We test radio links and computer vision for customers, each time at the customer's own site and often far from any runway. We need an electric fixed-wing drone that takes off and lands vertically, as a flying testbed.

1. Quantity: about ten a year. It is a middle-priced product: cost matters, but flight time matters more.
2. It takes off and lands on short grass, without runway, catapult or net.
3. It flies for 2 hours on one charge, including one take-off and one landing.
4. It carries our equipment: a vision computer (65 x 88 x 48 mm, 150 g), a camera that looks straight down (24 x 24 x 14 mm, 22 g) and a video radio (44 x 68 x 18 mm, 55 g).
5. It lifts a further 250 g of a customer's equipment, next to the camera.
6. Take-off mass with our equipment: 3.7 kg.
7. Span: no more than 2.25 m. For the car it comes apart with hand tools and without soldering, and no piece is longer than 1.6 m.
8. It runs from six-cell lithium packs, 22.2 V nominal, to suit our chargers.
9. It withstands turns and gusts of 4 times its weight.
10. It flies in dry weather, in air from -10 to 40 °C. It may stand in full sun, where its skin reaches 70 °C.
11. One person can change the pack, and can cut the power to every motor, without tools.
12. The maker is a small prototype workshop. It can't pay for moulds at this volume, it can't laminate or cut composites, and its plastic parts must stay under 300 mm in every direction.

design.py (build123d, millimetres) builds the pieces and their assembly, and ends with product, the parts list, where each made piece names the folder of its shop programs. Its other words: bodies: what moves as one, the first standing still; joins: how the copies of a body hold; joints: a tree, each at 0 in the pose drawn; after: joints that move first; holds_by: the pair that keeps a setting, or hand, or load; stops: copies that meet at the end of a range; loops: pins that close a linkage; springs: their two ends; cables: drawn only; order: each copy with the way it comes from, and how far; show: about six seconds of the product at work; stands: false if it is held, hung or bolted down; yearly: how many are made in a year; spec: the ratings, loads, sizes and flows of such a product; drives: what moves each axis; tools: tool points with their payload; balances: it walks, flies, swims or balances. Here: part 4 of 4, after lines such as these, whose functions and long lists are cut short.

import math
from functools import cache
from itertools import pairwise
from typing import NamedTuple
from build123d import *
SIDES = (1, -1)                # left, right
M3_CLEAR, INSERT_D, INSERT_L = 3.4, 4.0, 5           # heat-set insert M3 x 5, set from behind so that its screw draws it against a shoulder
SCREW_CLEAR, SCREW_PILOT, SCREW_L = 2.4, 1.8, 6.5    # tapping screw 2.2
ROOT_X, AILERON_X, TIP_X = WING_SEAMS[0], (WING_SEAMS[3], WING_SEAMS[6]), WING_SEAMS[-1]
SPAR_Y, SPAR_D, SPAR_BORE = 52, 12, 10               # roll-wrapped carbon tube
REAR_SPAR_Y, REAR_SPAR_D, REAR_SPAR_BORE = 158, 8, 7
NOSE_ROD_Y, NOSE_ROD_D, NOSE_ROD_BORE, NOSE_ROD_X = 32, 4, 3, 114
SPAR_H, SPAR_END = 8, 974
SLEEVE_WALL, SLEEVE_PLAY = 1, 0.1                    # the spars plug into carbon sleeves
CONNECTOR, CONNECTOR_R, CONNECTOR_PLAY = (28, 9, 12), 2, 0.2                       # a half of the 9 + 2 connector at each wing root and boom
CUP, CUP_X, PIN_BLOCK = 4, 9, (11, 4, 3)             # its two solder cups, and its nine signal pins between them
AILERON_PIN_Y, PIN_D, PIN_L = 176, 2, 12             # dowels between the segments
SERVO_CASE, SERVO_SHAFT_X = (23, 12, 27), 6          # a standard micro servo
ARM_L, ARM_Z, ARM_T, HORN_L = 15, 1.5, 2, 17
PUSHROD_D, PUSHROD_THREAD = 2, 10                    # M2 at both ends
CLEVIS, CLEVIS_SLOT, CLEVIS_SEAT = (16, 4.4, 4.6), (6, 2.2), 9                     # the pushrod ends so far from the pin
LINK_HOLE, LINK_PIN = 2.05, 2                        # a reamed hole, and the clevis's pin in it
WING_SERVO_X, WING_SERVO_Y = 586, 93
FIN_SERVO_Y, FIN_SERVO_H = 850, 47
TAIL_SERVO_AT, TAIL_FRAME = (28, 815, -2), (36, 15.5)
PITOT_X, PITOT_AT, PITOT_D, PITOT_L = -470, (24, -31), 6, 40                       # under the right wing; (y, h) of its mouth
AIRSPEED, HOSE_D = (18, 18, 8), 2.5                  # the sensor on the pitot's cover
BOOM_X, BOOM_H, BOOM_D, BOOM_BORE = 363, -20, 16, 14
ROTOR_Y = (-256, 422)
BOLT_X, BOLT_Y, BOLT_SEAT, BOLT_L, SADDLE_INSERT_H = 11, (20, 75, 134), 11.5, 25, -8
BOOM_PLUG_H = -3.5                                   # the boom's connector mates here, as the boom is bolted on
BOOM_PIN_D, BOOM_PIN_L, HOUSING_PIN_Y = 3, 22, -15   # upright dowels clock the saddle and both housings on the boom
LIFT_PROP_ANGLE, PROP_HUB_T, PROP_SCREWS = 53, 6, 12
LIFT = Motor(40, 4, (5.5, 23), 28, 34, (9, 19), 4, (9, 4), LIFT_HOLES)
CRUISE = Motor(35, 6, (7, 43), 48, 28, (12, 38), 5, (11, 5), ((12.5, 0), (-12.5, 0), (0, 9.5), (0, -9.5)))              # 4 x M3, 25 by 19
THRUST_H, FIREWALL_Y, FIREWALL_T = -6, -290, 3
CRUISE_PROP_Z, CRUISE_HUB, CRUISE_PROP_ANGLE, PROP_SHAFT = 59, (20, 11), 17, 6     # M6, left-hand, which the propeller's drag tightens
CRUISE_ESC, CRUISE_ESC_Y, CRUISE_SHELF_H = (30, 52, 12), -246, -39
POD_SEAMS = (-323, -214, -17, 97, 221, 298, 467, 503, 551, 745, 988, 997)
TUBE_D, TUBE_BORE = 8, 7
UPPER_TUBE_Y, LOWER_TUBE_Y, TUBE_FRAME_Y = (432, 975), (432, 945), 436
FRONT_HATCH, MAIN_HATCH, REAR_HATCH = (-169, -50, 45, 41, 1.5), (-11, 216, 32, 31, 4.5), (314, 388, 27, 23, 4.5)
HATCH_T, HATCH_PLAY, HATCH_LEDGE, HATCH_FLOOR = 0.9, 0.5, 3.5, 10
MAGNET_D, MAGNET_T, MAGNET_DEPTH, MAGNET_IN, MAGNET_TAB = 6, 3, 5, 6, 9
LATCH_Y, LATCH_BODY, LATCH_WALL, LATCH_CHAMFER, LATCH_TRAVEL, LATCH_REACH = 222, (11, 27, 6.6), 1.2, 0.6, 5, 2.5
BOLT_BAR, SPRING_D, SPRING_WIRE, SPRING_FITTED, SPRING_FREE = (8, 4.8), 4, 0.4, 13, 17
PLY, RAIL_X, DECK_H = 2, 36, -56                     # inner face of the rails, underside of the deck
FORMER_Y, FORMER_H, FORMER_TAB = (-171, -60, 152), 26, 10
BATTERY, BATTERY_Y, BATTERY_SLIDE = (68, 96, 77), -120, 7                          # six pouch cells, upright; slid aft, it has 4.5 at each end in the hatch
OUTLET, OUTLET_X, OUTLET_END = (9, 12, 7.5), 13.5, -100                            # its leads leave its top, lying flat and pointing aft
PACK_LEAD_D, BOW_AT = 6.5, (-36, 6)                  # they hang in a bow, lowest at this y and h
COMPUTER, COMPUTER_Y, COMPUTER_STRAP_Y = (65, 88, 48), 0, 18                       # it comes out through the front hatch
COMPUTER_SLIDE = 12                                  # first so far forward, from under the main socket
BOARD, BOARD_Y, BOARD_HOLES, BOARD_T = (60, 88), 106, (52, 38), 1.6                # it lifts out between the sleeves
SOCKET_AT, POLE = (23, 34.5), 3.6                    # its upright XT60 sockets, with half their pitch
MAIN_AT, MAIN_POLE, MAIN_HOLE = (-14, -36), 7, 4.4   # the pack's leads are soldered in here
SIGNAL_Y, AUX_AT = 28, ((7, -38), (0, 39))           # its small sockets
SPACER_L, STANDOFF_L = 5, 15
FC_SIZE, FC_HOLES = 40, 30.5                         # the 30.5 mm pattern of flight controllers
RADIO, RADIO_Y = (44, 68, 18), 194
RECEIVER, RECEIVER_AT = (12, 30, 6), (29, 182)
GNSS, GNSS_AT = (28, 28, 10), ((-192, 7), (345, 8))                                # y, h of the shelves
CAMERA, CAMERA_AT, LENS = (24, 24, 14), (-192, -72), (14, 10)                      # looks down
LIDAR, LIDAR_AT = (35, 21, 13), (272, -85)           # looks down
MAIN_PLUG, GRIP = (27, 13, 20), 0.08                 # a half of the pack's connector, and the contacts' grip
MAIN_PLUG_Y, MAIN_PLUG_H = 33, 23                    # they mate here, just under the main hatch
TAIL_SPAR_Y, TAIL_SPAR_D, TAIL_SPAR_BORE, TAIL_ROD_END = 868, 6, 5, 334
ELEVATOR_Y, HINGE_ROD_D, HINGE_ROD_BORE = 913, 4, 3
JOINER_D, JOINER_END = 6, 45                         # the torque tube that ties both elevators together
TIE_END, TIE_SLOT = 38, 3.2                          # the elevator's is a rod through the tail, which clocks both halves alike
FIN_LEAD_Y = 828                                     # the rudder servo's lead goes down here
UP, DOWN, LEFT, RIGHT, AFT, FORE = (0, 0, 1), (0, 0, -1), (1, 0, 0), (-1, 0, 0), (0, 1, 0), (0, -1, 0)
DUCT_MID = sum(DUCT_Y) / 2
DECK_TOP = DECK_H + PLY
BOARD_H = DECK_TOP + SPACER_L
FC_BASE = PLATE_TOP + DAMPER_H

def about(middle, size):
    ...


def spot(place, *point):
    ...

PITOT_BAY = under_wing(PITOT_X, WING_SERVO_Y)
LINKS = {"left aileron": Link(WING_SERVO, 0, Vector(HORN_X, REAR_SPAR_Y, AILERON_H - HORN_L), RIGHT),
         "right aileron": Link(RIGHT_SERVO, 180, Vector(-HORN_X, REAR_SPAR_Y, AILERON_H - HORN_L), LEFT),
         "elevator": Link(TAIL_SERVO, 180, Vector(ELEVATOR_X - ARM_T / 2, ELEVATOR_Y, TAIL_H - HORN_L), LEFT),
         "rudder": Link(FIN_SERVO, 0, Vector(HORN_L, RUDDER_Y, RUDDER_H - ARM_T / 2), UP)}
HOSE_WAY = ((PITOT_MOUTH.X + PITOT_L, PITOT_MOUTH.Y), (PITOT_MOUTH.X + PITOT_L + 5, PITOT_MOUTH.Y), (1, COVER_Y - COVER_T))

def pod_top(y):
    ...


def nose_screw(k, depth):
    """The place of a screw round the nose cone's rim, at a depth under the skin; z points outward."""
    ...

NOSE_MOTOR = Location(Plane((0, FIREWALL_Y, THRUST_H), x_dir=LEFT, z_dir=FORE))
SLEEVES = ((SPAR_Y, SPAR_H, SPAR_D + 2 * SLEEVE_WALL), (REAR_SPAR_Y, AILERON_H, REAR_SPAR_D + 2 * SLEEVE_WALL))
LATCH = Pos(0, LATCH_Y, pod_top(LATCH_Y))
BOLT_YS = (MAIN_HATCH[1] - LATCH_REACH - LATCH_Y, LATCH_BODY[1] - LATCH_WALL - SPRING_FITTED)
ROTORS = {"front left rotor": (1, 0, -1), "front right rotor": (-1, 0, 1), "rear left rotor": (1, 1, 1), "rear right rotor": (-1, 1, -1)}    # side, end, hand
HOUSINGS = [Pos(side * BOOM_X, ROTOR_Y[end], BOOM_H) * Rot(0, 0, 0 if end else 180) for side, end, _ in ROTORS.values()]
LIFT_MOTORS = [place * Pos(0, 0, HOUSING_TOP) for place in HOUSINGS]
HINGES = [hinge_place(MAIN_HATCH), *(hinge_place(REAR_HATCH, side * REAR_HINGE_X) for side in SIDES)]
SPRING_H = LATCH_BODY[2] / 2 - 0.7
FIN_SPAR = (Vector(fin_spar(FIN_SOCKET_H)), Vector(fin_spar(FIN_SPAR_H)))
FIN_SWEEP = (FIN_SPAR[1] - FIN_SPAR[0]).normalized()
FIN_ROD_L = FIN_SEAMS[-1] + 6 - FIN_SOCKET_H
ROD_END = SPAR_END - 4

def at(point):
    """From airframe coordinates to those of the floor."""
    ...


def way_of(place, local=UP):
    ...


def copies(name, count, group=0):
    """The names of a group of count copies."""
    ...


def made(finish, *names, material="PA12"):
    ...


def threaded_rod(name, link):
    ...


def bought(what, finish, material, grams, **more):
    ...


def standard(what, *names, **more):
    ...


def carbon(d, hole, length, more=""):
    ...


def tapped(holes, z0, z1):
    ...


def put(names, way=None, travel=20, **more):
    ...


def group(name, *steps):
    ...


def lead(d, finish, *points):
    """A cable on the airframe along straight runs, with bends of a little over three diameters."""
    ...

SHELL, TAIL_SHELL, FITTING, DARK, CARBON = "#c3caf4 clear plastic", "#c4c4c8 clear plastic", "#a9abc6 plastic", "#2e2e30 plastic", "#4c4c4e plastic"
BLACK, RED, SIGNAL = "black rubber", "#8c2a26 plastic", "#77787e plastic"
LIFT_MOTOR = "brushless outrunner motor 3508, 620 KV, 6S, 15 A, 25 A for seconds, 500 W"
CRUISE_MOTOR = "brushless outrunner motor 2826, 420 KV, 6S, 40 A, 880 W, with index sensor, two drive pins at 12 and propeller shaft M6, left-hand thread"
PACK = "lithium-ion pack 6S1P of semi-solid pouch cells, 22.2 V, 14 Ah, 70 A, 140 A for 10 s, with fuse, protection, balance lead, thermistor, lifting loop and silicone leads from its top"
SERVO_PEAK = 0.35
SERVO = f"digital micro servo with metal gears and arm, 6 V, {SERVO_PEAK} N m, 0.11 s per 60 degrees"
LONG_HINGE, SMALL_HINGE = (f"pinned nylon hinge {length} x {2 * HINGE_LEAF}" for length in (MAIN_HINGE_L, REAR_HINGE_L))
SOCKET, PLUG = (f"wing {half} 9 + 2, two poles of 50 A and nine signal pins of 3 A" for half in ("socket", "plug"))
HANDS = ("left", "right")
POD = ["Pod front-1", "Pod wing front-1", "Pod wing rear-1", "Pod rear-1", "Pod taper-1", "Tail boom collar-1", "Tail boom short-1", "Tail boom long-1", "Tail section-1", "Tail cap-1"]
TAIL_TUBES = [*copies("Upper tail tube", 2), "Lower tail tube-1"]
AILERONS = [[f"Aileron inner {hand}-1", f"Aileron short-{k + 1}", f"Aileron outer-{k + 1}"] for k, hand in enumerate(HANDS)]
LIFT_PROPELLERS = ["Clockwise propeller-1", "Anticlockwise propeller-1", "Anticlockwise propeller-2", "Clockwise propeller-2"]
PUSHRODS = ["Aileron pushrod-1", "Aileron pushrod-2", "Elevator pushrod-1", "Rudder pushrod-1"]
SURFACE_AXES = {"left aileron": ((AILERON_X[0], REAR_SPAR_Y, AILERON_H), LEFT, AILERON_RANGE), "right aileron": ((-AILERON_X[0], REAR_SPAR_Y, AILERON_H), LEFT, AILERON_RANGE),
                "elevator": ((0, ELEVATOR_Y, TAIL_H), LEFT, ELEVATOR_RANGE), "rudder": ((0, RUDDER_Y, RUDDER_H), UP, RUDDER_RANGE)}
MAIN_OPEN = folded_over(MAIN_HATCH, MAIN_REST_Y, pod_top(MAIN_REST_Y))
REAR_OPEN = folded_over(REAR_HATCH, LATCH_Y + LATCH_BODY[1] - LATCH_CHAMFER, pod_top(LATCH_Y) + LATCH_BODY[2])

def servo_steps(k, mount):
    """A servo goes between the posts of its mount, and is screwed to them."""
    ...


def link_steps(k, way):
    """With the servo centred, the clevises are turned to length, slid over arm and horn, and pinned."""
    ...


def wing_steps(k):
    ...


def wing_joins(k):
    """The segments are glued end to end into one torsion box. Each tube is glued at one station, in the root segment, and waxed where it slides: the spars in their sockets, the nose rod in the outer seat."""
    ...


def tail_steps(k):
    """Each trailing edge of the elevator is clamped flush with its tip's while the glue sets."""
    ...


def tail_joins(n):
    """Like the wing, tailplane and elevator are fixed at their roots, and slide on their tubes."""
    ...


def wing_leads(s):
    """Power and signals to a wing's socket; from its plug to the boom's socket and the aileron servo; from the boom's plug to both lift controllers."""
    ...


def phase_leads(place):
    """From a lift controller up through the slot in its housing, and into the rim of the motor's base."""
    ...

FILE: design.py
def hose(side):
    """One of the two hoses from the pitot-static tube to the sensor."""
    (x0, y0), (x1, y1), (x2, y2) = HOSE_WAY
    step = side * (HOSE_D + 0.1) / 2
    return lead(HOSE_D, "clear", *(spot(PITOT_BAY, x, y, 0) for x, y in ((x0, y0 + step), (x1 + 0.4 * step, y1 + step), (x2 + 1.4 * step, y2))))


SOCKET_H, FC_H = BOARD_H + BOARD_T + 6, FC_BASE + 3.5
FC_FRONT, FC_REAR = about(BOARD_Y, 34)
OVER_SOCKET, BESIDE_PIN = BOOM_PLUG_H + CONNECTOR[2] + CUP + 1.5, (BOOM_PIN_D + BOOM_BORE) / 4
OUTLET_H, ESC_REAR = DECK_TOP + BATTERY[2] + OUTLET[2] / 2, CRUISE_ESC_Y + CRUISE_ESC[1] / 2
VIDEO_X, VIDEO_H = -(BOARD[0] / 2 + RAIL_X) / 2, DECK_TOP + FORMER_H + 2
PACK_REAR, COMPUTER_REAR, RADIO_TOP = BATTERY_Y + BATTERY[1] / 2, COMPUTER_Y + COMPUTER[1] / 2, DECK_TOP + RADIO[2]
SPIN = {name: hand for name, (_, _, hand) in ROTORS.items()}


def flying(lift, cruise, roll=0, pitch=0, yaw=0):
    return {**{name: hand * 360 * lift for name, hand in SPIN.items()}, "cruise propeller": -360 * cruise,
            "left aileron": roll, "right aileron": -roll, "elevator": pitch, "rudder": yaw}


product = {
    "name": "VTOL quadplane drone",
    "yearly": 10,                                    # a testbed, not in series production
    "pieces": {
        **made(SHELL, "Nose cone", "Pod front", "Pod wing front", "Pod wing rear", "Pod rear", "Pod taper", "Tail boom collar", "Tail boom short", "Tail boom long",
               "Front hatch", "Main hatch", "Rear hatch", "Wing link", "Wing pitot", "Wing short", "Wing outer", "Wing end", "Aileron short", "Aileron outer",
               *(f"{name} {hand}" for name in ("Wing root", "Wing boom", "Wing servo", "Wing tip", "Aileron inner") for hand in HANDS)),
        **made(TAIL_SHELL, "Tail section", "Tail cap", "Tailplane inner", "Tailplane outer", "Tailplane tip", "Elevator inner", "Elevator outer",
               "Fin lower", "Fin upper", "Fin cap", "Rudder lower", "Rudder upper"),
        **made(FITTING, "Saddle", "Housing top", "Housing bottom", "Pitot mount", "Aileron horn", "Elevator lever", "Rudder lever",
               "Wing servo mount left", "Wing servo mount right"),
        **made(DARK, "Fin servo mount", "Tail servo mount", "Latch body", "Latch bolt", "Avionics plate", "Socket holder", "Socket cap"),
        **made("aluminium", "Motor plate", material="aluminium 5052-H32"),
        **made("#9a9ba6 paint", "Deck", "Rail", "Former", "Firewall", material="plywood"),
        **made("stainless steel", "Latch spring", material="stainless steel 304"),
        **threaded_rod("Aileron pushrod", "left aileron"), **threaded_rod("Elevator pushrod", "elevator"), **threaded_rod("Rudder pushrod", "rudder"),
        **made("black", "Power board", material="FR4"),
        "Boom": carbon(BOOM_D, BOOM_BORE, ROTOR_Y[1] - ROTOR_Y[0], ", roll-wrapped, 3K twill, 70 GPa, drilled, reamed and windowed by its supplier"),
        "Main spar": carbon(SPAR_D, SPAR_BORE, SPAR_END - 1),
        "Rear spar": carbon(REAR_SPAR_D, REAR_SPAR_BORE, SPAR_END - 1),
        "Nose rod": carbon(NOSE_ROD_D, NOSE_ROD_BORE, ROD_END - NOSE_ROD_X),
        "Main sleeve": carbon(SLEEVES[0][2], SPAR_D + SLEEVE_PLAY, 2 * ROOT_X),
        "Rear sleeve": carbon(SLEEVES[1][2], REAR_SPAR_D + SLEEVE_PLAY, 2 * ROOT_X),
        "Elevator tie": bought(f"carbon fibre rod {PIN_D}, cut to {2 * TIE_END}", CARBON, "carbon fibre", 0.4),
        "Upper tail tube": carbon(TUBE_D, TUBE_BORE, UPPER_TUBE_Y[1] - UPPER_TUBE_Y[0]),
        "Lower tail tube": carbon(TUBE_D, TUBE_BORE, LOWER_TUBE_Y[1] - LOWER_TUBE_Y[0]),
        "Tailplane spar": carbon(TAIL_SPAR_D, TAIL_SPAR_BORE, 2 * TAIL_ROD_END),
        "Elevator rod": carbon(HINGE_ROD_D, HINGE_ROD_BORE, 2 * TAIL_ROD_END),
        "Elevator joiner": carbon(JOINER_D, HINGE_ROD_D + SLEEVE_PLAY, 2 * JOINER_END),
        "Fin spar": carbon(TAIL_SPAR_D, TAIL_SPAR_BORE, (FIN_SPAR[1] - FIN_SPAR[0]).length),
        "Fin rod": carbon(HINGE_ROD_D, HINGE_ROD_BORE, FIN_ROD_L),
        "Lift motor base": bought(LIFT_MOTOR, "black paint", "aluminium", 13, threads=tapped(LIFT.holes, 0, LIFT.base)),
        "Lift motor stator": bought(LIFT_MOTOR, "copper", "copper", 36),
        "Lift motor bearing": bought(LIFT_MOTOR, "steel", "steel", 1),
        "Lift motor magnet ring": bought(LIFT_MOTOR, "#343432 paint", "steel", 21),
        "Lift motor bell": bought(LIFT_MOTOR, "#ececec paint", "aluminium", 10, threads=tapped([(x, 0) for x in about(0, PROP_SCREWS)], LIFT.cap, LIFT.ring[1])),
        "Cruise motor base": bought(CRUISE_MOTOR, "black paint", "aluminium", 18, threads=tapped(CRUISE.holes, 0, CRUISE.base)),
        "Cruise motor stator": bought(CRUISE_MOTOR, "copper", "copper", 84),
        "Cruise motor bearing": bought(CRUISE_MOTOR, "steel", "steel", 2),
        "Cruise motor magnet ring": bought(CRUISE_MOTOR, "#343432 paint", "steel", 47),
        # the threads of propeller shaft and spinner are left-handed
        "Cruise motor bell": bought(CRUISE_MOTOR, "#45443c paint", "aluminium", 29, threads=[
            {"male": True, "d": PROP_SHAFT, "pitch": 1, "from": [0, 0, CRUISE_PROP_Z + CRUISE_HUB[1] + 11], "to": [0, 0, CRUISE_PROP_Z + 6]}]),
        "Clockwise propeller": bought("folding propeller 11 x 4.5, clockwise, for two M3 at 12", "#3a3a3a plastic", "PA6-GF30", 14),
        "Anticlockwise propeller": bought("folding propeller 11 x 4.5, anticlockwise, for two M3 at 12", "#3a3a3a plastic", "PA6-GF30", 14),
        "Cruise propeller": bought("carbon propeller 14 x 8, reverse hand (clockwise from the front), bore 6 with two holes of 3 at 12", "#333333 plastic", "carbon fibre", 32),
        "Spinner": bought("spinner nut M6, left-hand thread, 28 mm", "#5c5c5c paint", "aluminium", 16, threads=[
            {"male": False, "d": PROP_SHAFT, "pitch": 1, "from": [0, 0, 0], "to": [0, 0, 14]}]),
        "Lift speed controller": bought("brushless speed controller 6S, 35 A, with brake and current limit", DARK, "FR4", 7),
        "Heat sink": bought("finned heat sink 25 x 25 x 5, 14 K/W at 3 m/s", "black paint", "aluminium", 3.2),
        "Cruise speed controller": bought("brushless speed controller 6S, 60 A, with brake, propeller parking and heat sink", "#8d8f99 paint", "aluminium", 60),
        "Servo": bought(SERVO, "#c23a4c plastic", "PA6", 13),
        "Servo arm": bought(SERVO, DARK, "PA6", 1),
        "Clevis": bought("nylon clevis M2, self-locking", DARK, "PA6", 0.3, threads=[
            {"male": False, "d": PUSHROD_D, "pitch": 0.4, "from": [CLEVIS[0], 0, 0], "to": [CLEVIS_SLOT[0], 0, 0]}]),
        "Clevis pin": bought(f"clevis pin {LINK_PIN} x {CLEVIS[2]}, knurled under its head", "brass", "brass", 0.1),
        "Battery": bought(PACK, "#4a4c4a plastic", "lithium-ion", 1030),
        "Battery strap": bought("hook-and-loop strap 20 x 350", "#3c3c3c plastic", "fabric", 5, flexible=True),
        "Battery socket": bought("connector AS150U, male, 75 A, 150 A for a minute, on the aircraft's leads", DARK, "PA6", 8),
        "Battery plug": bought("connector AS150U, female with spark resistor, 75 A, 150 A for a minute, on the pack's leads", DARK, "PA6", 8),
        "Wing socket": bought(SOCKET, FITTING, "PA6", 5),
        "Wing plug": bought(PLUG, FITTING, "PA6", 5),
        "Boom socket": bought(SOCKET, FITTING, "PA6", 5),
        "Boom plug": bought(PLUG, FITTING, "PA6", 5),
        "Vision computer": bought("vision computer in a finned case, with USB, Ethernet and a serial port, 9 to 26 V, 10 W", "#4a4a4c paint", "aluminium", 150),
        "Computer strap": bought("hook-and-loop strap 20 x 280", "#3c3c3c plastic", "fabric", 4, flexible=True),
        "Camera": bought("USB camera module, 5 V, 1 W", DARK, "ABS", 22),
        "Flight controller": bought("flight controller with two inertial sensors and barometer, 5 V, 1.5 W, 30.5 mm pattern", DARK, "FR4", 14),
        "Video radio": bought("video and telemetry radio with two antennas, Ethernet and a serial port, 9 to 26 V, 5 W", "#4a4a4c paint", "aluminium", 55),
        "Receiver": bought("remote control receiver, 5 V, 0.3 W", DARK, "FR4", 3),
        "Satellite receiver": bought("satellite receiver with antenna, for heading from a pair, 5 V, 0.3 W", "#b9bac4 plastic", "FR4", 14),
        "Lidar": bought("lidar altimeter 0.2 to 8 m, 5 V, 0.35 W", DARK, "ABS", 5),
        "Airspeed sensor": bought("differential pressure sensor for airspeed, I2C, 5 V, 0.02 W", "#8d8f99 plastic", "FR4", 4),
        "Pitot tube": bought("pitot-static tube 6 x 40, for two hoses", "aluminium", "aluminium", 2),
        "Long hinge base": bought(LONG_HINGE, "black plastic", "PA6", 1.2),
        "Long hinge leaf": bought(LONG_HINGE, "black plastic", "PA6", 0.7),
        "Small hinge base": bought(SMALL_HINGE, "black plastic", "PA6", 0.3),
        "Small hinge leaf": bought(SMALL_HINGE, "black plastic", "PA6", 0.2),
        "Board spacer": bought("nylon hexagon standoff M3 x 5", "black plastic", "PA6", 0.1, threads=tapped([(0, 0)], 0, SPACER_L)),
        "Standoff": bought(f"nylon hexagon standoff M3 x {STANDOFF_L}", "black plastic", "PA6", 0.4, threads=tapped([(0, 0)], 0, STANDOFF_L)),
        "Damper": bought("damping ball 8 x 7 for holes of 4, 30 Shore A, 0.4 N/mm", "black rubber", "silicone", 0.2),
        # every screw in a metal thread goes in with thread locker
        **standard("ISO7380 M3x5", "Lift motor screw", finish="blackened steel"),
        **standard("ISO7380 M3x8", "Nose screw", "Cruise motor screw", "Plate screw", "Lock screw", finish="blackened steel"),
        **standard("ISO7380 M3x10", "Propeller screw", finish="blackened steel"),
        **standard("ISO7380 M3x16", "Board screw", finish="blackened steel"),
        **standard(f"ISO7380 M3x{BOLT_L}", "Boom bolt", "Clamp screw", finish="blackened steel"),
        **standard(f"TAPPING 2.2x{SCREW_L}", "Servo screw", "Cover screw", "Horn screw", "Socket screw", finish="blackened steel"),
        **standard("ISO7089 M3", "Firewall washer"),
        **standard(f"INSERT M3x{INSERT_L}", "Nose insert", "Lock insert", "Saddle insert", "Housing insert"),
        **standard(f"ISO2338 {PIN_D}x{PIN_L}", "Aileron dowel", "Elevator dowel", "Rudder dowel", "Tailplane dowel"),
        # these dowels sit in the carbon booms, where plain steel would corrode
        **standard(f"ISO2338 {BOOM_PIN_D}x{BOOM_PIN_L}", "Saddle dowel", "Housing dowel", finish="stainless steel"),
        **standard(f"MAGNET {MAGNET_D}x{MAGNET_T}", "Pod magnet", "Hatch magnet"),
    },
    "bodies": {
        "frame": ["Deck-1"],
        **{name: [f"Lift motor bell-{k + 1}", f"Lift motor magnet ring-{k + 1}", LIFT_PROPELLERS[k], *copies("Propeller screw", 2, k)] for k, name in enumerate(ROTORS)},
        "cruise propeller": ["Cruise motor bell-1", "Cruise motor magnet ring-1", "Cruise propeller-1", "Spinner-1"],
        **{f"{hand} aileron": [*AILERONS[k], *copies("Aileron dowel", 2, k), f"Aileron horn-{k + 1}", *copies("Horn screw", 3, k)] for k, hand in enumerate(HANDS)},
        "elevator": ["Elevator rod-1", "Elevator joiner-1", "Elevator lever-1", "Elevator tie-1", *copies("Elevator dowel", 2), *copies("Elevator inner", 2), *copies("Elevator outer", 2)],
        "rudder": ["Rudder lower-1", "Rudder upper-1", "Rudder lever-1", *copies("Rudder dowel", 2)],
        **{f"{name} servo": [f"Servo arm-{k + 1}"] for k, name in enumerate(LINKS)},
        **{f"{name} pushrod": [PUSHRODS[k], *copies("Clevis", 2, k), *copies("Clevis pin", 2, k)] for k, name in enumerate(LINKS)},
        "main hatch": ["Main hatch-1", "Long hinge leaf-1"],
        "rear hatch": ["Rear hatch-1", "Hatch magnet-3", *copies("Small hinge leaf", 2)],
        "latch": ["Latch bolt-1"],
    },
    "joins": [
        *([rail, name, "glue"] for rail in copies("Rail", 2) for name in ("Deck-1", *copies("Former", 3), "Main sleeve-1", "Rear sleeve-1", *POD[:3])),
        *([a, b, "glue"] for a, b in pairwise(POD)), *([tube, name, "glue"] for tube in TAIL_TUBES for name in POD[4:9]),
        ["Main sleeve-1", POD[1], "glue"], ["Rear sleeve-1", POD[2], "glue"], ["Firewall-1", "Nose cone-1", "glue"],
        # small units are stuck down with foam tape, and can be peeled off
        ["Cruise speed controller-1", "Nose cone-1", "glue"], ["Video radio-1", "Deck-1", "glue"], ["Receiver-1", "Deck-1", "glue"],
        ["Satellite receiver-1", POD[0], "glue"], ["Satellite receiver-2", POD[4], "glue"], ["Camera-1", POD[0], "glue"], ["Lidar-1", POD[3], "glue"],
        ["Airspeed sensor-1", "Pitot mount-1", "glue"], ["Pitot tube-1", "Pitot mount-1", "glue"],
        # thermal adhesive bonds each lift controller to its heat sink, which holds its 3 W of the hover to 42 K over the air
        *([f"Heat sink-{n}", f"{name}-{n}", "glue"] for n in range(1, 5) for name in ("Lift speed controller", "Housing bottom")),
        *([damper, name, "snap"] for damper in copies("Damper", 4) for name in ("Avionics plate-1", "Flight controller-1")),
        *([f"Clevis pin-{n}", f"Clevis-{n}", "press"] for n in range(1, 9)),
        # each pushrod is glued into its servo's clevis; the other one trims, and can't turn once it is pinned
        *([rod_name, f"Clevis-{2 * k + 1}", "glue"] for k, rod_name in enumerate(PUSHRODS)),
        *(["Socket holder-1", name, "glue"] for name in ("Main sleeve-1", *copies("Rail", 2))),
        # the socket's sprung contacts hold the plug
        ["Battery plug-1", "Battery socket-1", "press"],
        ["Battery strap-1", "Battery-1", "tie"], ["Battery strap-1", "Deck-1", "tie"], ["Computer strap-1", "Vision computer-1", "tie"], ["Computer strap-1", "Deck-1", "tie"],
        *([f"Pod magnet-{n}", name, "glue"] for n, name in enumerate((POD[0], POD[0], POD[4]), 1)),
        *([f"Hatch magnet-{n}", name, "glue"] for n, name in enumerate(("Front hatch-1", "Front hatch-1", "Rear hatch-1"), 1)),
        *([f"Hatch magnet-{n}", f"Pod magnet-{n}", "magnet"] for n in (1, 2)),
        ["Long hinge base-1", POD[1], "glue"], ["Long hinge leaf-1", "Main hatch-1", "glue"], ["Latch body-1", POD[3], "glue"],

        *([f"Small hinge {part}-{n}", name, "glue"] for n in (1, 2) for part, name in (("base", POD[4]), ("leaf", "Rear hatch-1"))),
        *wing_joins(0), *wing_joins(1), *tail_joins(1), *tail_joins(2),
        ["Tail servo mount-1", POD[8], "glue"], ["Tailplane spar-1", POD[8], "glue"], ["Elevator rod-1", "Elevator joiner-1", "glue"],
        *(["Elevator lever-1", name, "glue"] for name in ("Elevator inner-1", "Elevator joiner-1", "Elevator tie-1")),
        *([a, b, "glue"] for a, b in pairwise((POD[8], "Fin lower-1", "Fin upper-1", "Fin cap-1"))),
        # the fin slides on its three tubes, which are glued into the tail
        *([tube, POD[8], "glue"] for tube in ("Fin spar-1", *copies("Fin rod", 2))),
        *(["Rudder lower-1", name, "glue"] for name in ("Rudder upper-1", "Rudder lever-1", *copies("Rudder dowel", 2))),
    ],
    "joints": [
        *({"name": name, "type": "hinge", "on": "frame", "moves": name, "at": at(place.position), "axis": UP} for name, place in zip(ROTORS, LIFT_MOTORS)),
        {"name": "cruise propeller", "type": "hinge", "on": "frame", "moves": "cruise propeller", "at": at(NOSE_MOTOR.position), "axis": FORE},
        *({"name": name, "type": "hinge", "on": "frame", "moves": name, "at": at(point), "axis": axis, "range": throws} for name, (point, axis, throws) in SURFACE_AXES.items()),
        *({"name": f"{name} servo", "type": "hinge", "on": "frame", "moves": f"{name} servo", "at": at(link.servo.position), "axis": link.way} for name, link in LINKS.items()),
        *({"name": f"{name} pushrod", "type": "hinge", "on": f"{name} servo", "moves": f"{name} pushrod", "at": at(link.pin), "axis": link.way} for name, link in LINKS.items()),
        {"name": "latch", "type": "slide", "on": "frame", "moves": "latch", "at": at(LATCH.position), "axis": AFT, "range": [0, LATCH_TRAVEL]},
        {"name": "main hatch", "type": "hinge", "on": "frame", "moves": "main hatch", "at": at(HINGES[0].position), "axis": LEFT, "range": [0, MAIN_OPEN],
         "after": {"latch": LATCH_TRAVEL}, "holds_by": "hand"},
        # a pair of magnets holds the rear hatch shut
        {"name": "rear hatch", "type": "hinge", "on": "frame", "moves": "rear hatch", "at": at(HINGES[1].position), "axis": LEFT, "range": [0, REAR_OPEN], "holds_by": "hand"},
    ],
    "loops": [{"between": [f"{name} pushrod", name], "at": at(link.horn), "axis": link.way} for name, link in LINKS.items()],
    "stops": [{"joint": "latch", "at": 0, "between": ["Latch bolt-1", "Latch body-1"]}, {"joint": "latch", "at": LATCH_TRAVEL, "between": ["Latch bolt-1", "Latch body-1"]},
              {"joint": "main hatch", "at": 0, "between": ["Main hatch-1", POD[2]]}, {"joint": "main hatch", "at": MAIN_OPEN, "between": ["Main hatch-1", "Nose cone-1"]},
              {"joint": "rear hatch", "at": 0, "between": ["Rear hatch-1", POD[4]]}, {"joint": "rear hatch", "at": REAR_OPEN, "between": ["Rear hatch-1", "Latch body-1"]}],
    "springs": [{"copy": "Latch spring-1", "from": ["frame", at(spot(LATCH, 0, BOLT_YS[1] + SPRING_FITTED, SPRING_H))], "to": ["latch", at(spot(LATCH, 0, BOLT_YS[1], SPRING_H))]}],
    # Direct drives: 620 KV gives 0.0154 N m an ampere, 420 KV gives 0.0227. At 21.6 V, under load, a lift rotor pulls 20 N at 10,100 rpm, and 11 N at 0.18 N m
    # in the hover; the cruise propeller pulls 29 N at 7,300 rpm. A servo's arm of 15 turns a horn of 17.
    "drives": [
        *({"joint": name, "by": [f"Lift motor stator-{k + 1}", f"Lift motor magnet ring-{k + 1}"], "rated": 0.22, "peak": 0.37, "speed": 60600} for k, name in enumerate(ROTORS)),
        {"joint": "cruise propeller", "by": ["Cruise motor stator-1", "Cruise motor magnet ring-1"], "rated": 0.45, "peak": 0.85, "speed": 43800},
        *({"joint": name, "by": [f"Servo-{k + 1}", f"Servo arm-{k + 1}"], "rated": 0.2, "peak": SERVO_PEAK, "speed": 480} for k, name in enumerate(LINKS)),
    ],
    "tools": [{"on": "Camera-1", "at": at((0, CAMERA_AT[0], CAMERA_AT[1] - LENS[1])), "payload_kg": 0.25}],
    "balances": True,
    "stands": False,
    # Rails
    #   22.2 V (25.2 full), 35 A in the hover, 140 A for seconds with all five motors at their peak: pack with its fuse, 2 x 8.4 mm2 of silicone wire,
    #     plug and socket, 2 x 8.4 mm2 of ETFE wire, J1 and the shunts of the power board. The plug lies 6.5 under the main hatch's rim, with 19 of room at each
    #     side; pulled 10 forward out of its fixed socket, it cuts every drive. In flight the radio's stop command does.
    #     J2, 2 x 3.3 mm2: cruise speed controller (60 A), three phases and the index lead to its motor (40 A). It parks the propeller level for landing.
    #     J3, J4, 2 x 2.1 mm2: left and right wing and boom connectors (18 A, 50 A for seconds); in each boom one sheathed lead (2 x 1.3 mm2 and a signal pair)
    #     to the front and one to the rear speed controller (35 A, limited to 25), three phases to its motor. They sense the rotors from the windings and brake them.
    #     J6, J7, behind a fuse of 2 A of their own: vision computer (10 W, with its camera on USB) and video radio (5 W). A fuse of 3 A feeds U1 and U2.
    #   5 V, 1 A, from U1 of the power board, by J5 with the current and voltage signals: flight controller, and from it the receiver, both satellite
    #     receivers, the lidar and the airspeed sensor.
    #   6 V, 3 A, from U2, by J5 to the flight controller's servo rail: four servos, each with its own driver and potentiometer.
    #   Video: camera, USB, vision computer, Ethernet of 100 Mbit/s, radio. Serial leads carry telemetry from the flight controller to computer and radio.
    #   Flight controller outputs 1 to 4: lift speed controllers, by the wing sockets; 5: cruise; 6, 7: ailerons, by the wing sockets; 8: elevator; 9: rudder.
    #   Signal pins of a wing's connector: 1, 2 front and rear throttle, 3 signal ground (these three go on to the boom's); 4 aileron pulse, 5 its 6 V, 6 its
    #     ground; in the right wing also 7 the airspeed sensor's 5 V, 8 SDA and 9 SCL, with its ground on 3.
    # The leads end in their sockets; but for the pack's, the wings' and the booms', their keyed plugs aren't drawn
    "cables": [
        # pack to its plug, in a bow that gives as the plug is pulled; and the socket, over the main sleeve, to J1
        *(lead(PACK_LEAD_D, finish, (side * OUTLET_X, OUTLET_END, OUTLET_H), (side * OUTLET_X, PACK_REAR + 6, OUTLET_H), (side * OUTLET_X, *BOW_AT),
               (side * MAIN_POLE, MAIN_PLUG_Y - 2 * MAIN_PLUG[2], MAIN_PLUG_H), (side * MAIN_POLE, MAIN_PLUG_Y - MAIN_PLUG[2], MAIN_PLUG_H)) for finish, side in ((RED, -1), (BLACK, 1))),
        *(lead(5, finish, (pole, MAIN_PLUG_Y + MAIN_PLUG[2], MAIN_PLUG_H),
               *((x + pole, BOARD_Y + MAIN_AT[1], h) for x, h in ((0, MAIN_PLUG_H), (0, 0), (MAIN_AT[0], -26), (MAIN_AT[0], BOARD_H + BOARD_T))))
          for finish, pole in ((RED, -MAIN_POLE), (BLACK, MAIN_POLE))),
        # cruise drive: power, throttle, and the three phases in one sleeve
        *(lead(3, finish, *((x, BOARD_Y - SOCKET_AT[1] + pole, h) for x, h in ((SOCKET_AT[0], SOCKET_H), (SOCKET_AT[0], -4), (47 + pole, -4))), (47 + pole, 20, -38),
               (47 + pole, -186 - pole, -38), (8 + pole, -204 - pole, -30), (8 + pole, ESC_REAR, -30)) for finish, pole in ((RED, POLE), (BLACK, -POLE))),
        lead(2, SIGNAL, (FC_SIZE / 2, BOARD_Y - 9, FC_H), (40, BOARD_Y - 9, FC_H), (40, -182, FC_H), (-6, -205, -28), (-6, ESC_REAR, -28)),
        lead(4, BLACK, (11.5, CRUISE_ESC_Y - CRUISE_ESC[1] / 2, CRUISE_SHELF_H + 10), (11.5, FIREWALL_Y, THRUST_H - 11.5)),
        # wings, and the phases of the lift motors
        *wing_leads(1), *wing_leads(-1), *(phase for place in HOUSINGS for phase in phase_leads(place)),
        # airspeed sensor and its hoses
        lead(2, SIGNAL, (-ROOT_X - CONNECTOR[2] - PIN_BLOCK[2], DUCT_MID - 4, SPAR_H), (-330, DUCT_MID - 4, OVER_SOCKET), (-400, DUCT_MID - 4, OVER_SOCKET),
             (-445, WING_SERVO_Y, 3), (PITOT_X + AIRSPEED[1] / 2, WING_SERVO_Y, 3)),
        hose(1), hose(-1),
        # elevator and rudder servos
        lead(2, SIGNAL, (3.5, FC_REAR, FC_H), (3.5, 270, FC_H), (5, 440, 3), (5, 780, 3),
             (5, 795, TAIL_SERVO_AT[2]), (5, TAIL_SERVO_AT[1] - SERVO_SHAFT_X, TAIL_SERVO_AT[2])),
        lead(2, SIGNAL, (-3.5, FC_REAR, FC_H), (-3.5, 270, FC_H), (-5, 440, 5), (-5, 790, 5),
             (0, FIN_LEAD_Y, 11), (0, FIN_LEAD_Y, 66), (0, FIN_SERVO_Y - SERVO_SHAFT_X, 66)),
        # both satellite receivers, and the lidar
        lead(2, SIGNAL, (-9.5, FC_REAR, FC_H), (-9.5, 215, FC_H), (0, 310, GNSS_AT[1][1] + 5), (0, GNSS_AT[1][0] - GNSS[1] / 2, GNSS_AT[1][1] + 5)),
        lead(2, SIGNAL, (-FC_SIZE / 2, BOARD_Y - 9, FC_H), (-40, BOARD_Y - 9, FC_H), (-40, -120, FC_H),
             (-40, -165, 10), (-30, GNSS_AT[0][0], GNSS_AT[0][1] + 5), (-GNSS[0] / 2, GNSS_AT[0][0], GNSS_AT[0][1] + 5)),
        lead(2, SIGNAL, (0, LIDAR_AT[0], LIDAR_AT[1] + LIDAR[2]), (0, LIDAR_AT[0], -32), (6.5, 240, FC_H), (6.5, FC_REAR, FC_H)),
        # camera to computer, and the computer's video to the radio, between the power board and the right rail
        lead(2, BLACK, (0, CAMERA_AT[0] + CAMERA[1] / 2, -63), (0, COMPUTER_Y, -63), (0, COMPUTER_Y, DECK_TOP)),
        lead(3, SIGNAL, *((x, y, VIDEO_H) for x, y in ((-26, COMPUTER_REAR), (-26, 52), (VIDEO_X, 66), (VIDEO_X, 160), (-14, RADIO_Y - 12))), (-14, RADIO_Y - 12, RADIO_TOP)),
        # computer, radio and receiver to the flight controller
        lead(2, SIGNAL, (3, COMPUTER_REAR, FC_H), (3, FC_FRONT, FC_H)),
        lead(2, SIGNAL, (-6.5, FC_REAR, FC_H), (-6.5, RADIO_Y - 24, FC_H), (-6.5, RADIO_Y - 24, RADIO_TOP)),
        lead(2, SIGNAL, (9.5, FC_REAR, FC_H), (9.5, 152, FC_H), (RECEIVER_AT[0], RECEIVER_AT[1] - 8, FC_H), (RECEIVER_AT[0], RECEIVER_AT[1] - 8, DECK_TOP + RECEIVER[2])),
        # J6, J5 and J7 to computer, flight controller and radio
        lead(2, BLACK, (AUX_AT[0][0], BOARD_Y + AUX_AT[0][1], SOCKET_H), (AUX_AT[0][0], BOARD_Y + AUX_AT[0][1], -28), (AUX_AT[0][0], COMPUTER_REAR, -28)),
        lead(3, SIGNAL, (0, BOARD_Y + SIGNAL_Y, SOCKET_H), (0, BOARD_Y + SIGNAL_Y, FC_H), (0, FC_REAR, FC_H)),
        lead(2, BLACK, *((AUX_AT[1][0], y, h) for y, h in ((BOARD_Y + AUX_AT[1][1], SOCKET_H), (BOARD_Y + AUX_AT[1][1], -23), (RADIO_Y - 24, -23), (RADIO_Y - 24, RADIO_TOP)))),
    ],
    # The booms, wings, sleeves and connectors are glued with their mates plugged in as a jig.
    "order": [
        put("Deck-1"), put(copies("Former", 3), UP), put("Rail-1", LEFT, 10), put("Rail-2", RIGHT, 10), put("Socket holder-1", UP),
        # the spacers lock the screws to the deck as studs, so that board and standoffs come off from above; both straps stay in the frame
        put(copies("Board screw", 4), DOWN, 20), put(copies("Board spacer", 4), UP, 16), put(["Video radio-1", "Receiver-1"], UP, 80),
        put(["Battery strap-1", "Computer strap-1"], in_place="threaded"),
        put(POD[1], FORE, 290), put(POD[2], AFT, 195), put(["Main sleeve-1", "Rear sleeve-1"], LEFT, 170), put("Wing socket-1", LEFT, 20), put("Wing socket-2", RIGHT, 20),
        group("front", put(POD[0]), *(put(f"Nose insert-{k + 1}", way_of(nose_screw(k, 0), DOWN), 7) for k in range(4)),
              put("Camera-1", path=[[0, 0, 16], [0, 70, 0], [0, 0, 120]]), put("Satellite receiver-1", FORE, 45), put(copies("Pod magnet", 2), UP, 8)),
        put("@front", FORE, 175),
        group("rear", put(POD[3]), put("Lidar-1", path=[[0, 0, 22], [0, 45, 0]]),
              group("taper", put(POD[4]), put("Satellite receiver-2", FORE, 70), put("Pod magnet-3", UP, 8)), put("@taper", AFT, 10)),
        put("@rear", AFT, 75), put(TAIL_TUBES, AFT, 40),
        *(put(name, AFT, UPPER_TUBE_Y[1] + 5 - y) for name, y in zip(POD[5:9], POD_SEAMS[6:])), put(POD[9], AFT, 10),
        put("Elevator joiner-1", LEFT, 80), put(["Tailplane spar-1", "Elevator rod-1"], LEFT, 385), put("Elevator lever-1", LEFT, 310), put("Elevator tie-1", LEFT, 80),
        group("elevator drive", *servo_steps(2, "Tail servo mount-1")), put("@elevator drive", LEFT, 35),
        *tail_steps(0), *tail_steps(1),
        put("Fin spar-1", FIN_SWEEP), put("Fin lower-1", FIN_SWEEP, 275), put("Fin upper-1", FIN_SWEEP, 135), put("Fin rod-1", UP, 280),
        group("rudder", put("Rudder lower-1"), put("Rudder lever-1", DOWN, 8), put("Rudder dowel-1", DOWN, 14), put("Rudder dowel-2", UP, 8), put("Rudder upper-1", UP, 8)),
        put("@rudder", AFT, 30), put("Fin rod-2", UP, 280), put("Fin cap-1", UP, 10),
        group("rudder drive", *servo_steps(3, "Fin servo mount-1")), put("@rudder drive", LEFT), put(copies("Cover screw", 4, 2), LEFT, 10),
        *link_steps(2, DOWN), *link_steps(3, LEFT),
        group("nose", put("Nose cone-1"), put("Firewall-1", AFT, 85),
              put([f"Cruise motor {part}-1" for part in ("base", "stator", "magnet ring", "bell")] + copies("Cruise motor bearing", 2), FORE, 40),
              put(copies("Firewall washer", 4), AFT, 5), put(copies("Cruise motor screw", 4), AFT, 12), put("Cruise speed controller-1", AFT, 65)),
        put("@nose", FORE), *(put(f"Nose screw-{k + 1}", way_of(nose_screw(k, 0)), 14) for k in range(4)),
        *(step for k, hand in enumerate(HANDS) for step in (group(f"{hand} wing", *wing_steps(k)), put(f"@{hand} wing", (SIDES[k], 0, 0), 90))),
        put(copies("Lock screw", 2), DOWN, 12),
        # the electrics go in through the hatches, and come out that way
        put("Power board-1", UP, 100), put(copies("Standoff", 4), UP, 15),
        group("avionics", put("Avionics plate-1"), put(copies("Damper", 4), UP, 8), put("Flight controller-1", UP, 10)),
        put("@avionics", UP, 80), put(copies("Plate screw", 4), UP, 10),
        # the socket comes with the board, on its leads, and drops into its cradle
        put("Battery socket-1", UP, 22), put("Socket cap-1", UP, 10), put(copies("Socket screw", 2), UP, 12),
        put("Vision computer-1", path=[[0, -COMPUTER_SLIDE, 0], [0, 0, FORMER_H + 1], [0, -96, 0], [0, 0, 80]]),
        # the pack goes in with its leads laid upward; then its plug is passed aft under the roof, into the main hatch
        put("Battery-1", path=[[0, BATTERY_SLIDE, 0], [0, 0, 100]]), put("Battery plug-1", path=[[0, -12, 0], [0, 0, 22]]),
        group("front hatch", put("Front hatch-1"), put(copies("Hatch magnet", 2), DOWN, 6)),
        put("@front hatch", turn={"at": at((0, FRONT_HATCH[0], pod_top(FRONT_HATCH[0]) - HATCH_T)), "axis": LEFT, "angle": 4}, path=[[0, 5, 0.7], [0, 0, 20]]),
        put("Main hatch-1", UP), put(["Long hinge base-1", "Long hinge leaf-1"], UP, 10),
        group("latch", put("Latch body-1"), put("Latch bolt-1", DOWN, 12), put("Latch spring-1", DOWN, 8)), put("@latch", UP, 10),
        group("rear hatch", put("Rear hatch-1"), put("Hatch magnet-3", DOWN, 6)), put("@rear hatch", UP),
        *(put([f"Small hinge base-{n}", f"Small hinge leaf-{n}"], UP, 10) for n in (1, 2)),
        put(LIFT_PROPELLERS, UP, 10), put(copies("Propeller screw", 8), UP, 12), put("Cruise propeller-1", FORE, 25), put("Spinner-1", FORE, 15),
    ],
    "show": [{"move": flying(3, 0), "seconds": 1.5, "steady": True}, {"move": flying(5, 2, pitch=-15), "seconds": 1, "steady": True},
             {"move": flying(5, 4, 22, 25, 25), "seconds": 1, "steady": True}, {"move": flying(5, 7, -22, -25, -25), "seconds": 1.5, "steady": True},
             {"move": flying(6, 8), "seconds": 0.7, "steady": True}, {"move": flying(8, 8), "seconds": 1, "steady": True}],
    # rated at a take-off mass of 4.4 kg with its cables and vision module: it stalls at 11.8 m/s and cruises at 1.3 times that, 15.4 m/s, on 131 W.
    # Of the pack's 311 Wh, 80 seconds of hover take 17. With a fifth in reserve it flies 1.75 hours, or 97 km; 2 hours leave a tenth.
    # With 0.25 kg more on the tool point it cruises at 15.8 m/s on 141 W, for 1.65 hours or 93 km with the fifth in reserve.
    # A control surface bears no more than its servo's peak torque through the linkage; beyond that the servo gives way.
    "spec": {"size": [2021, None, None], "grams": 3700, "volts": 22.2, "run_hours": 2,
             "loads": [{"joint": name, "newton_metres": round(SERVO_PEAK * HORN_L / ARM_L, 2)} for name in LINKS]},
}
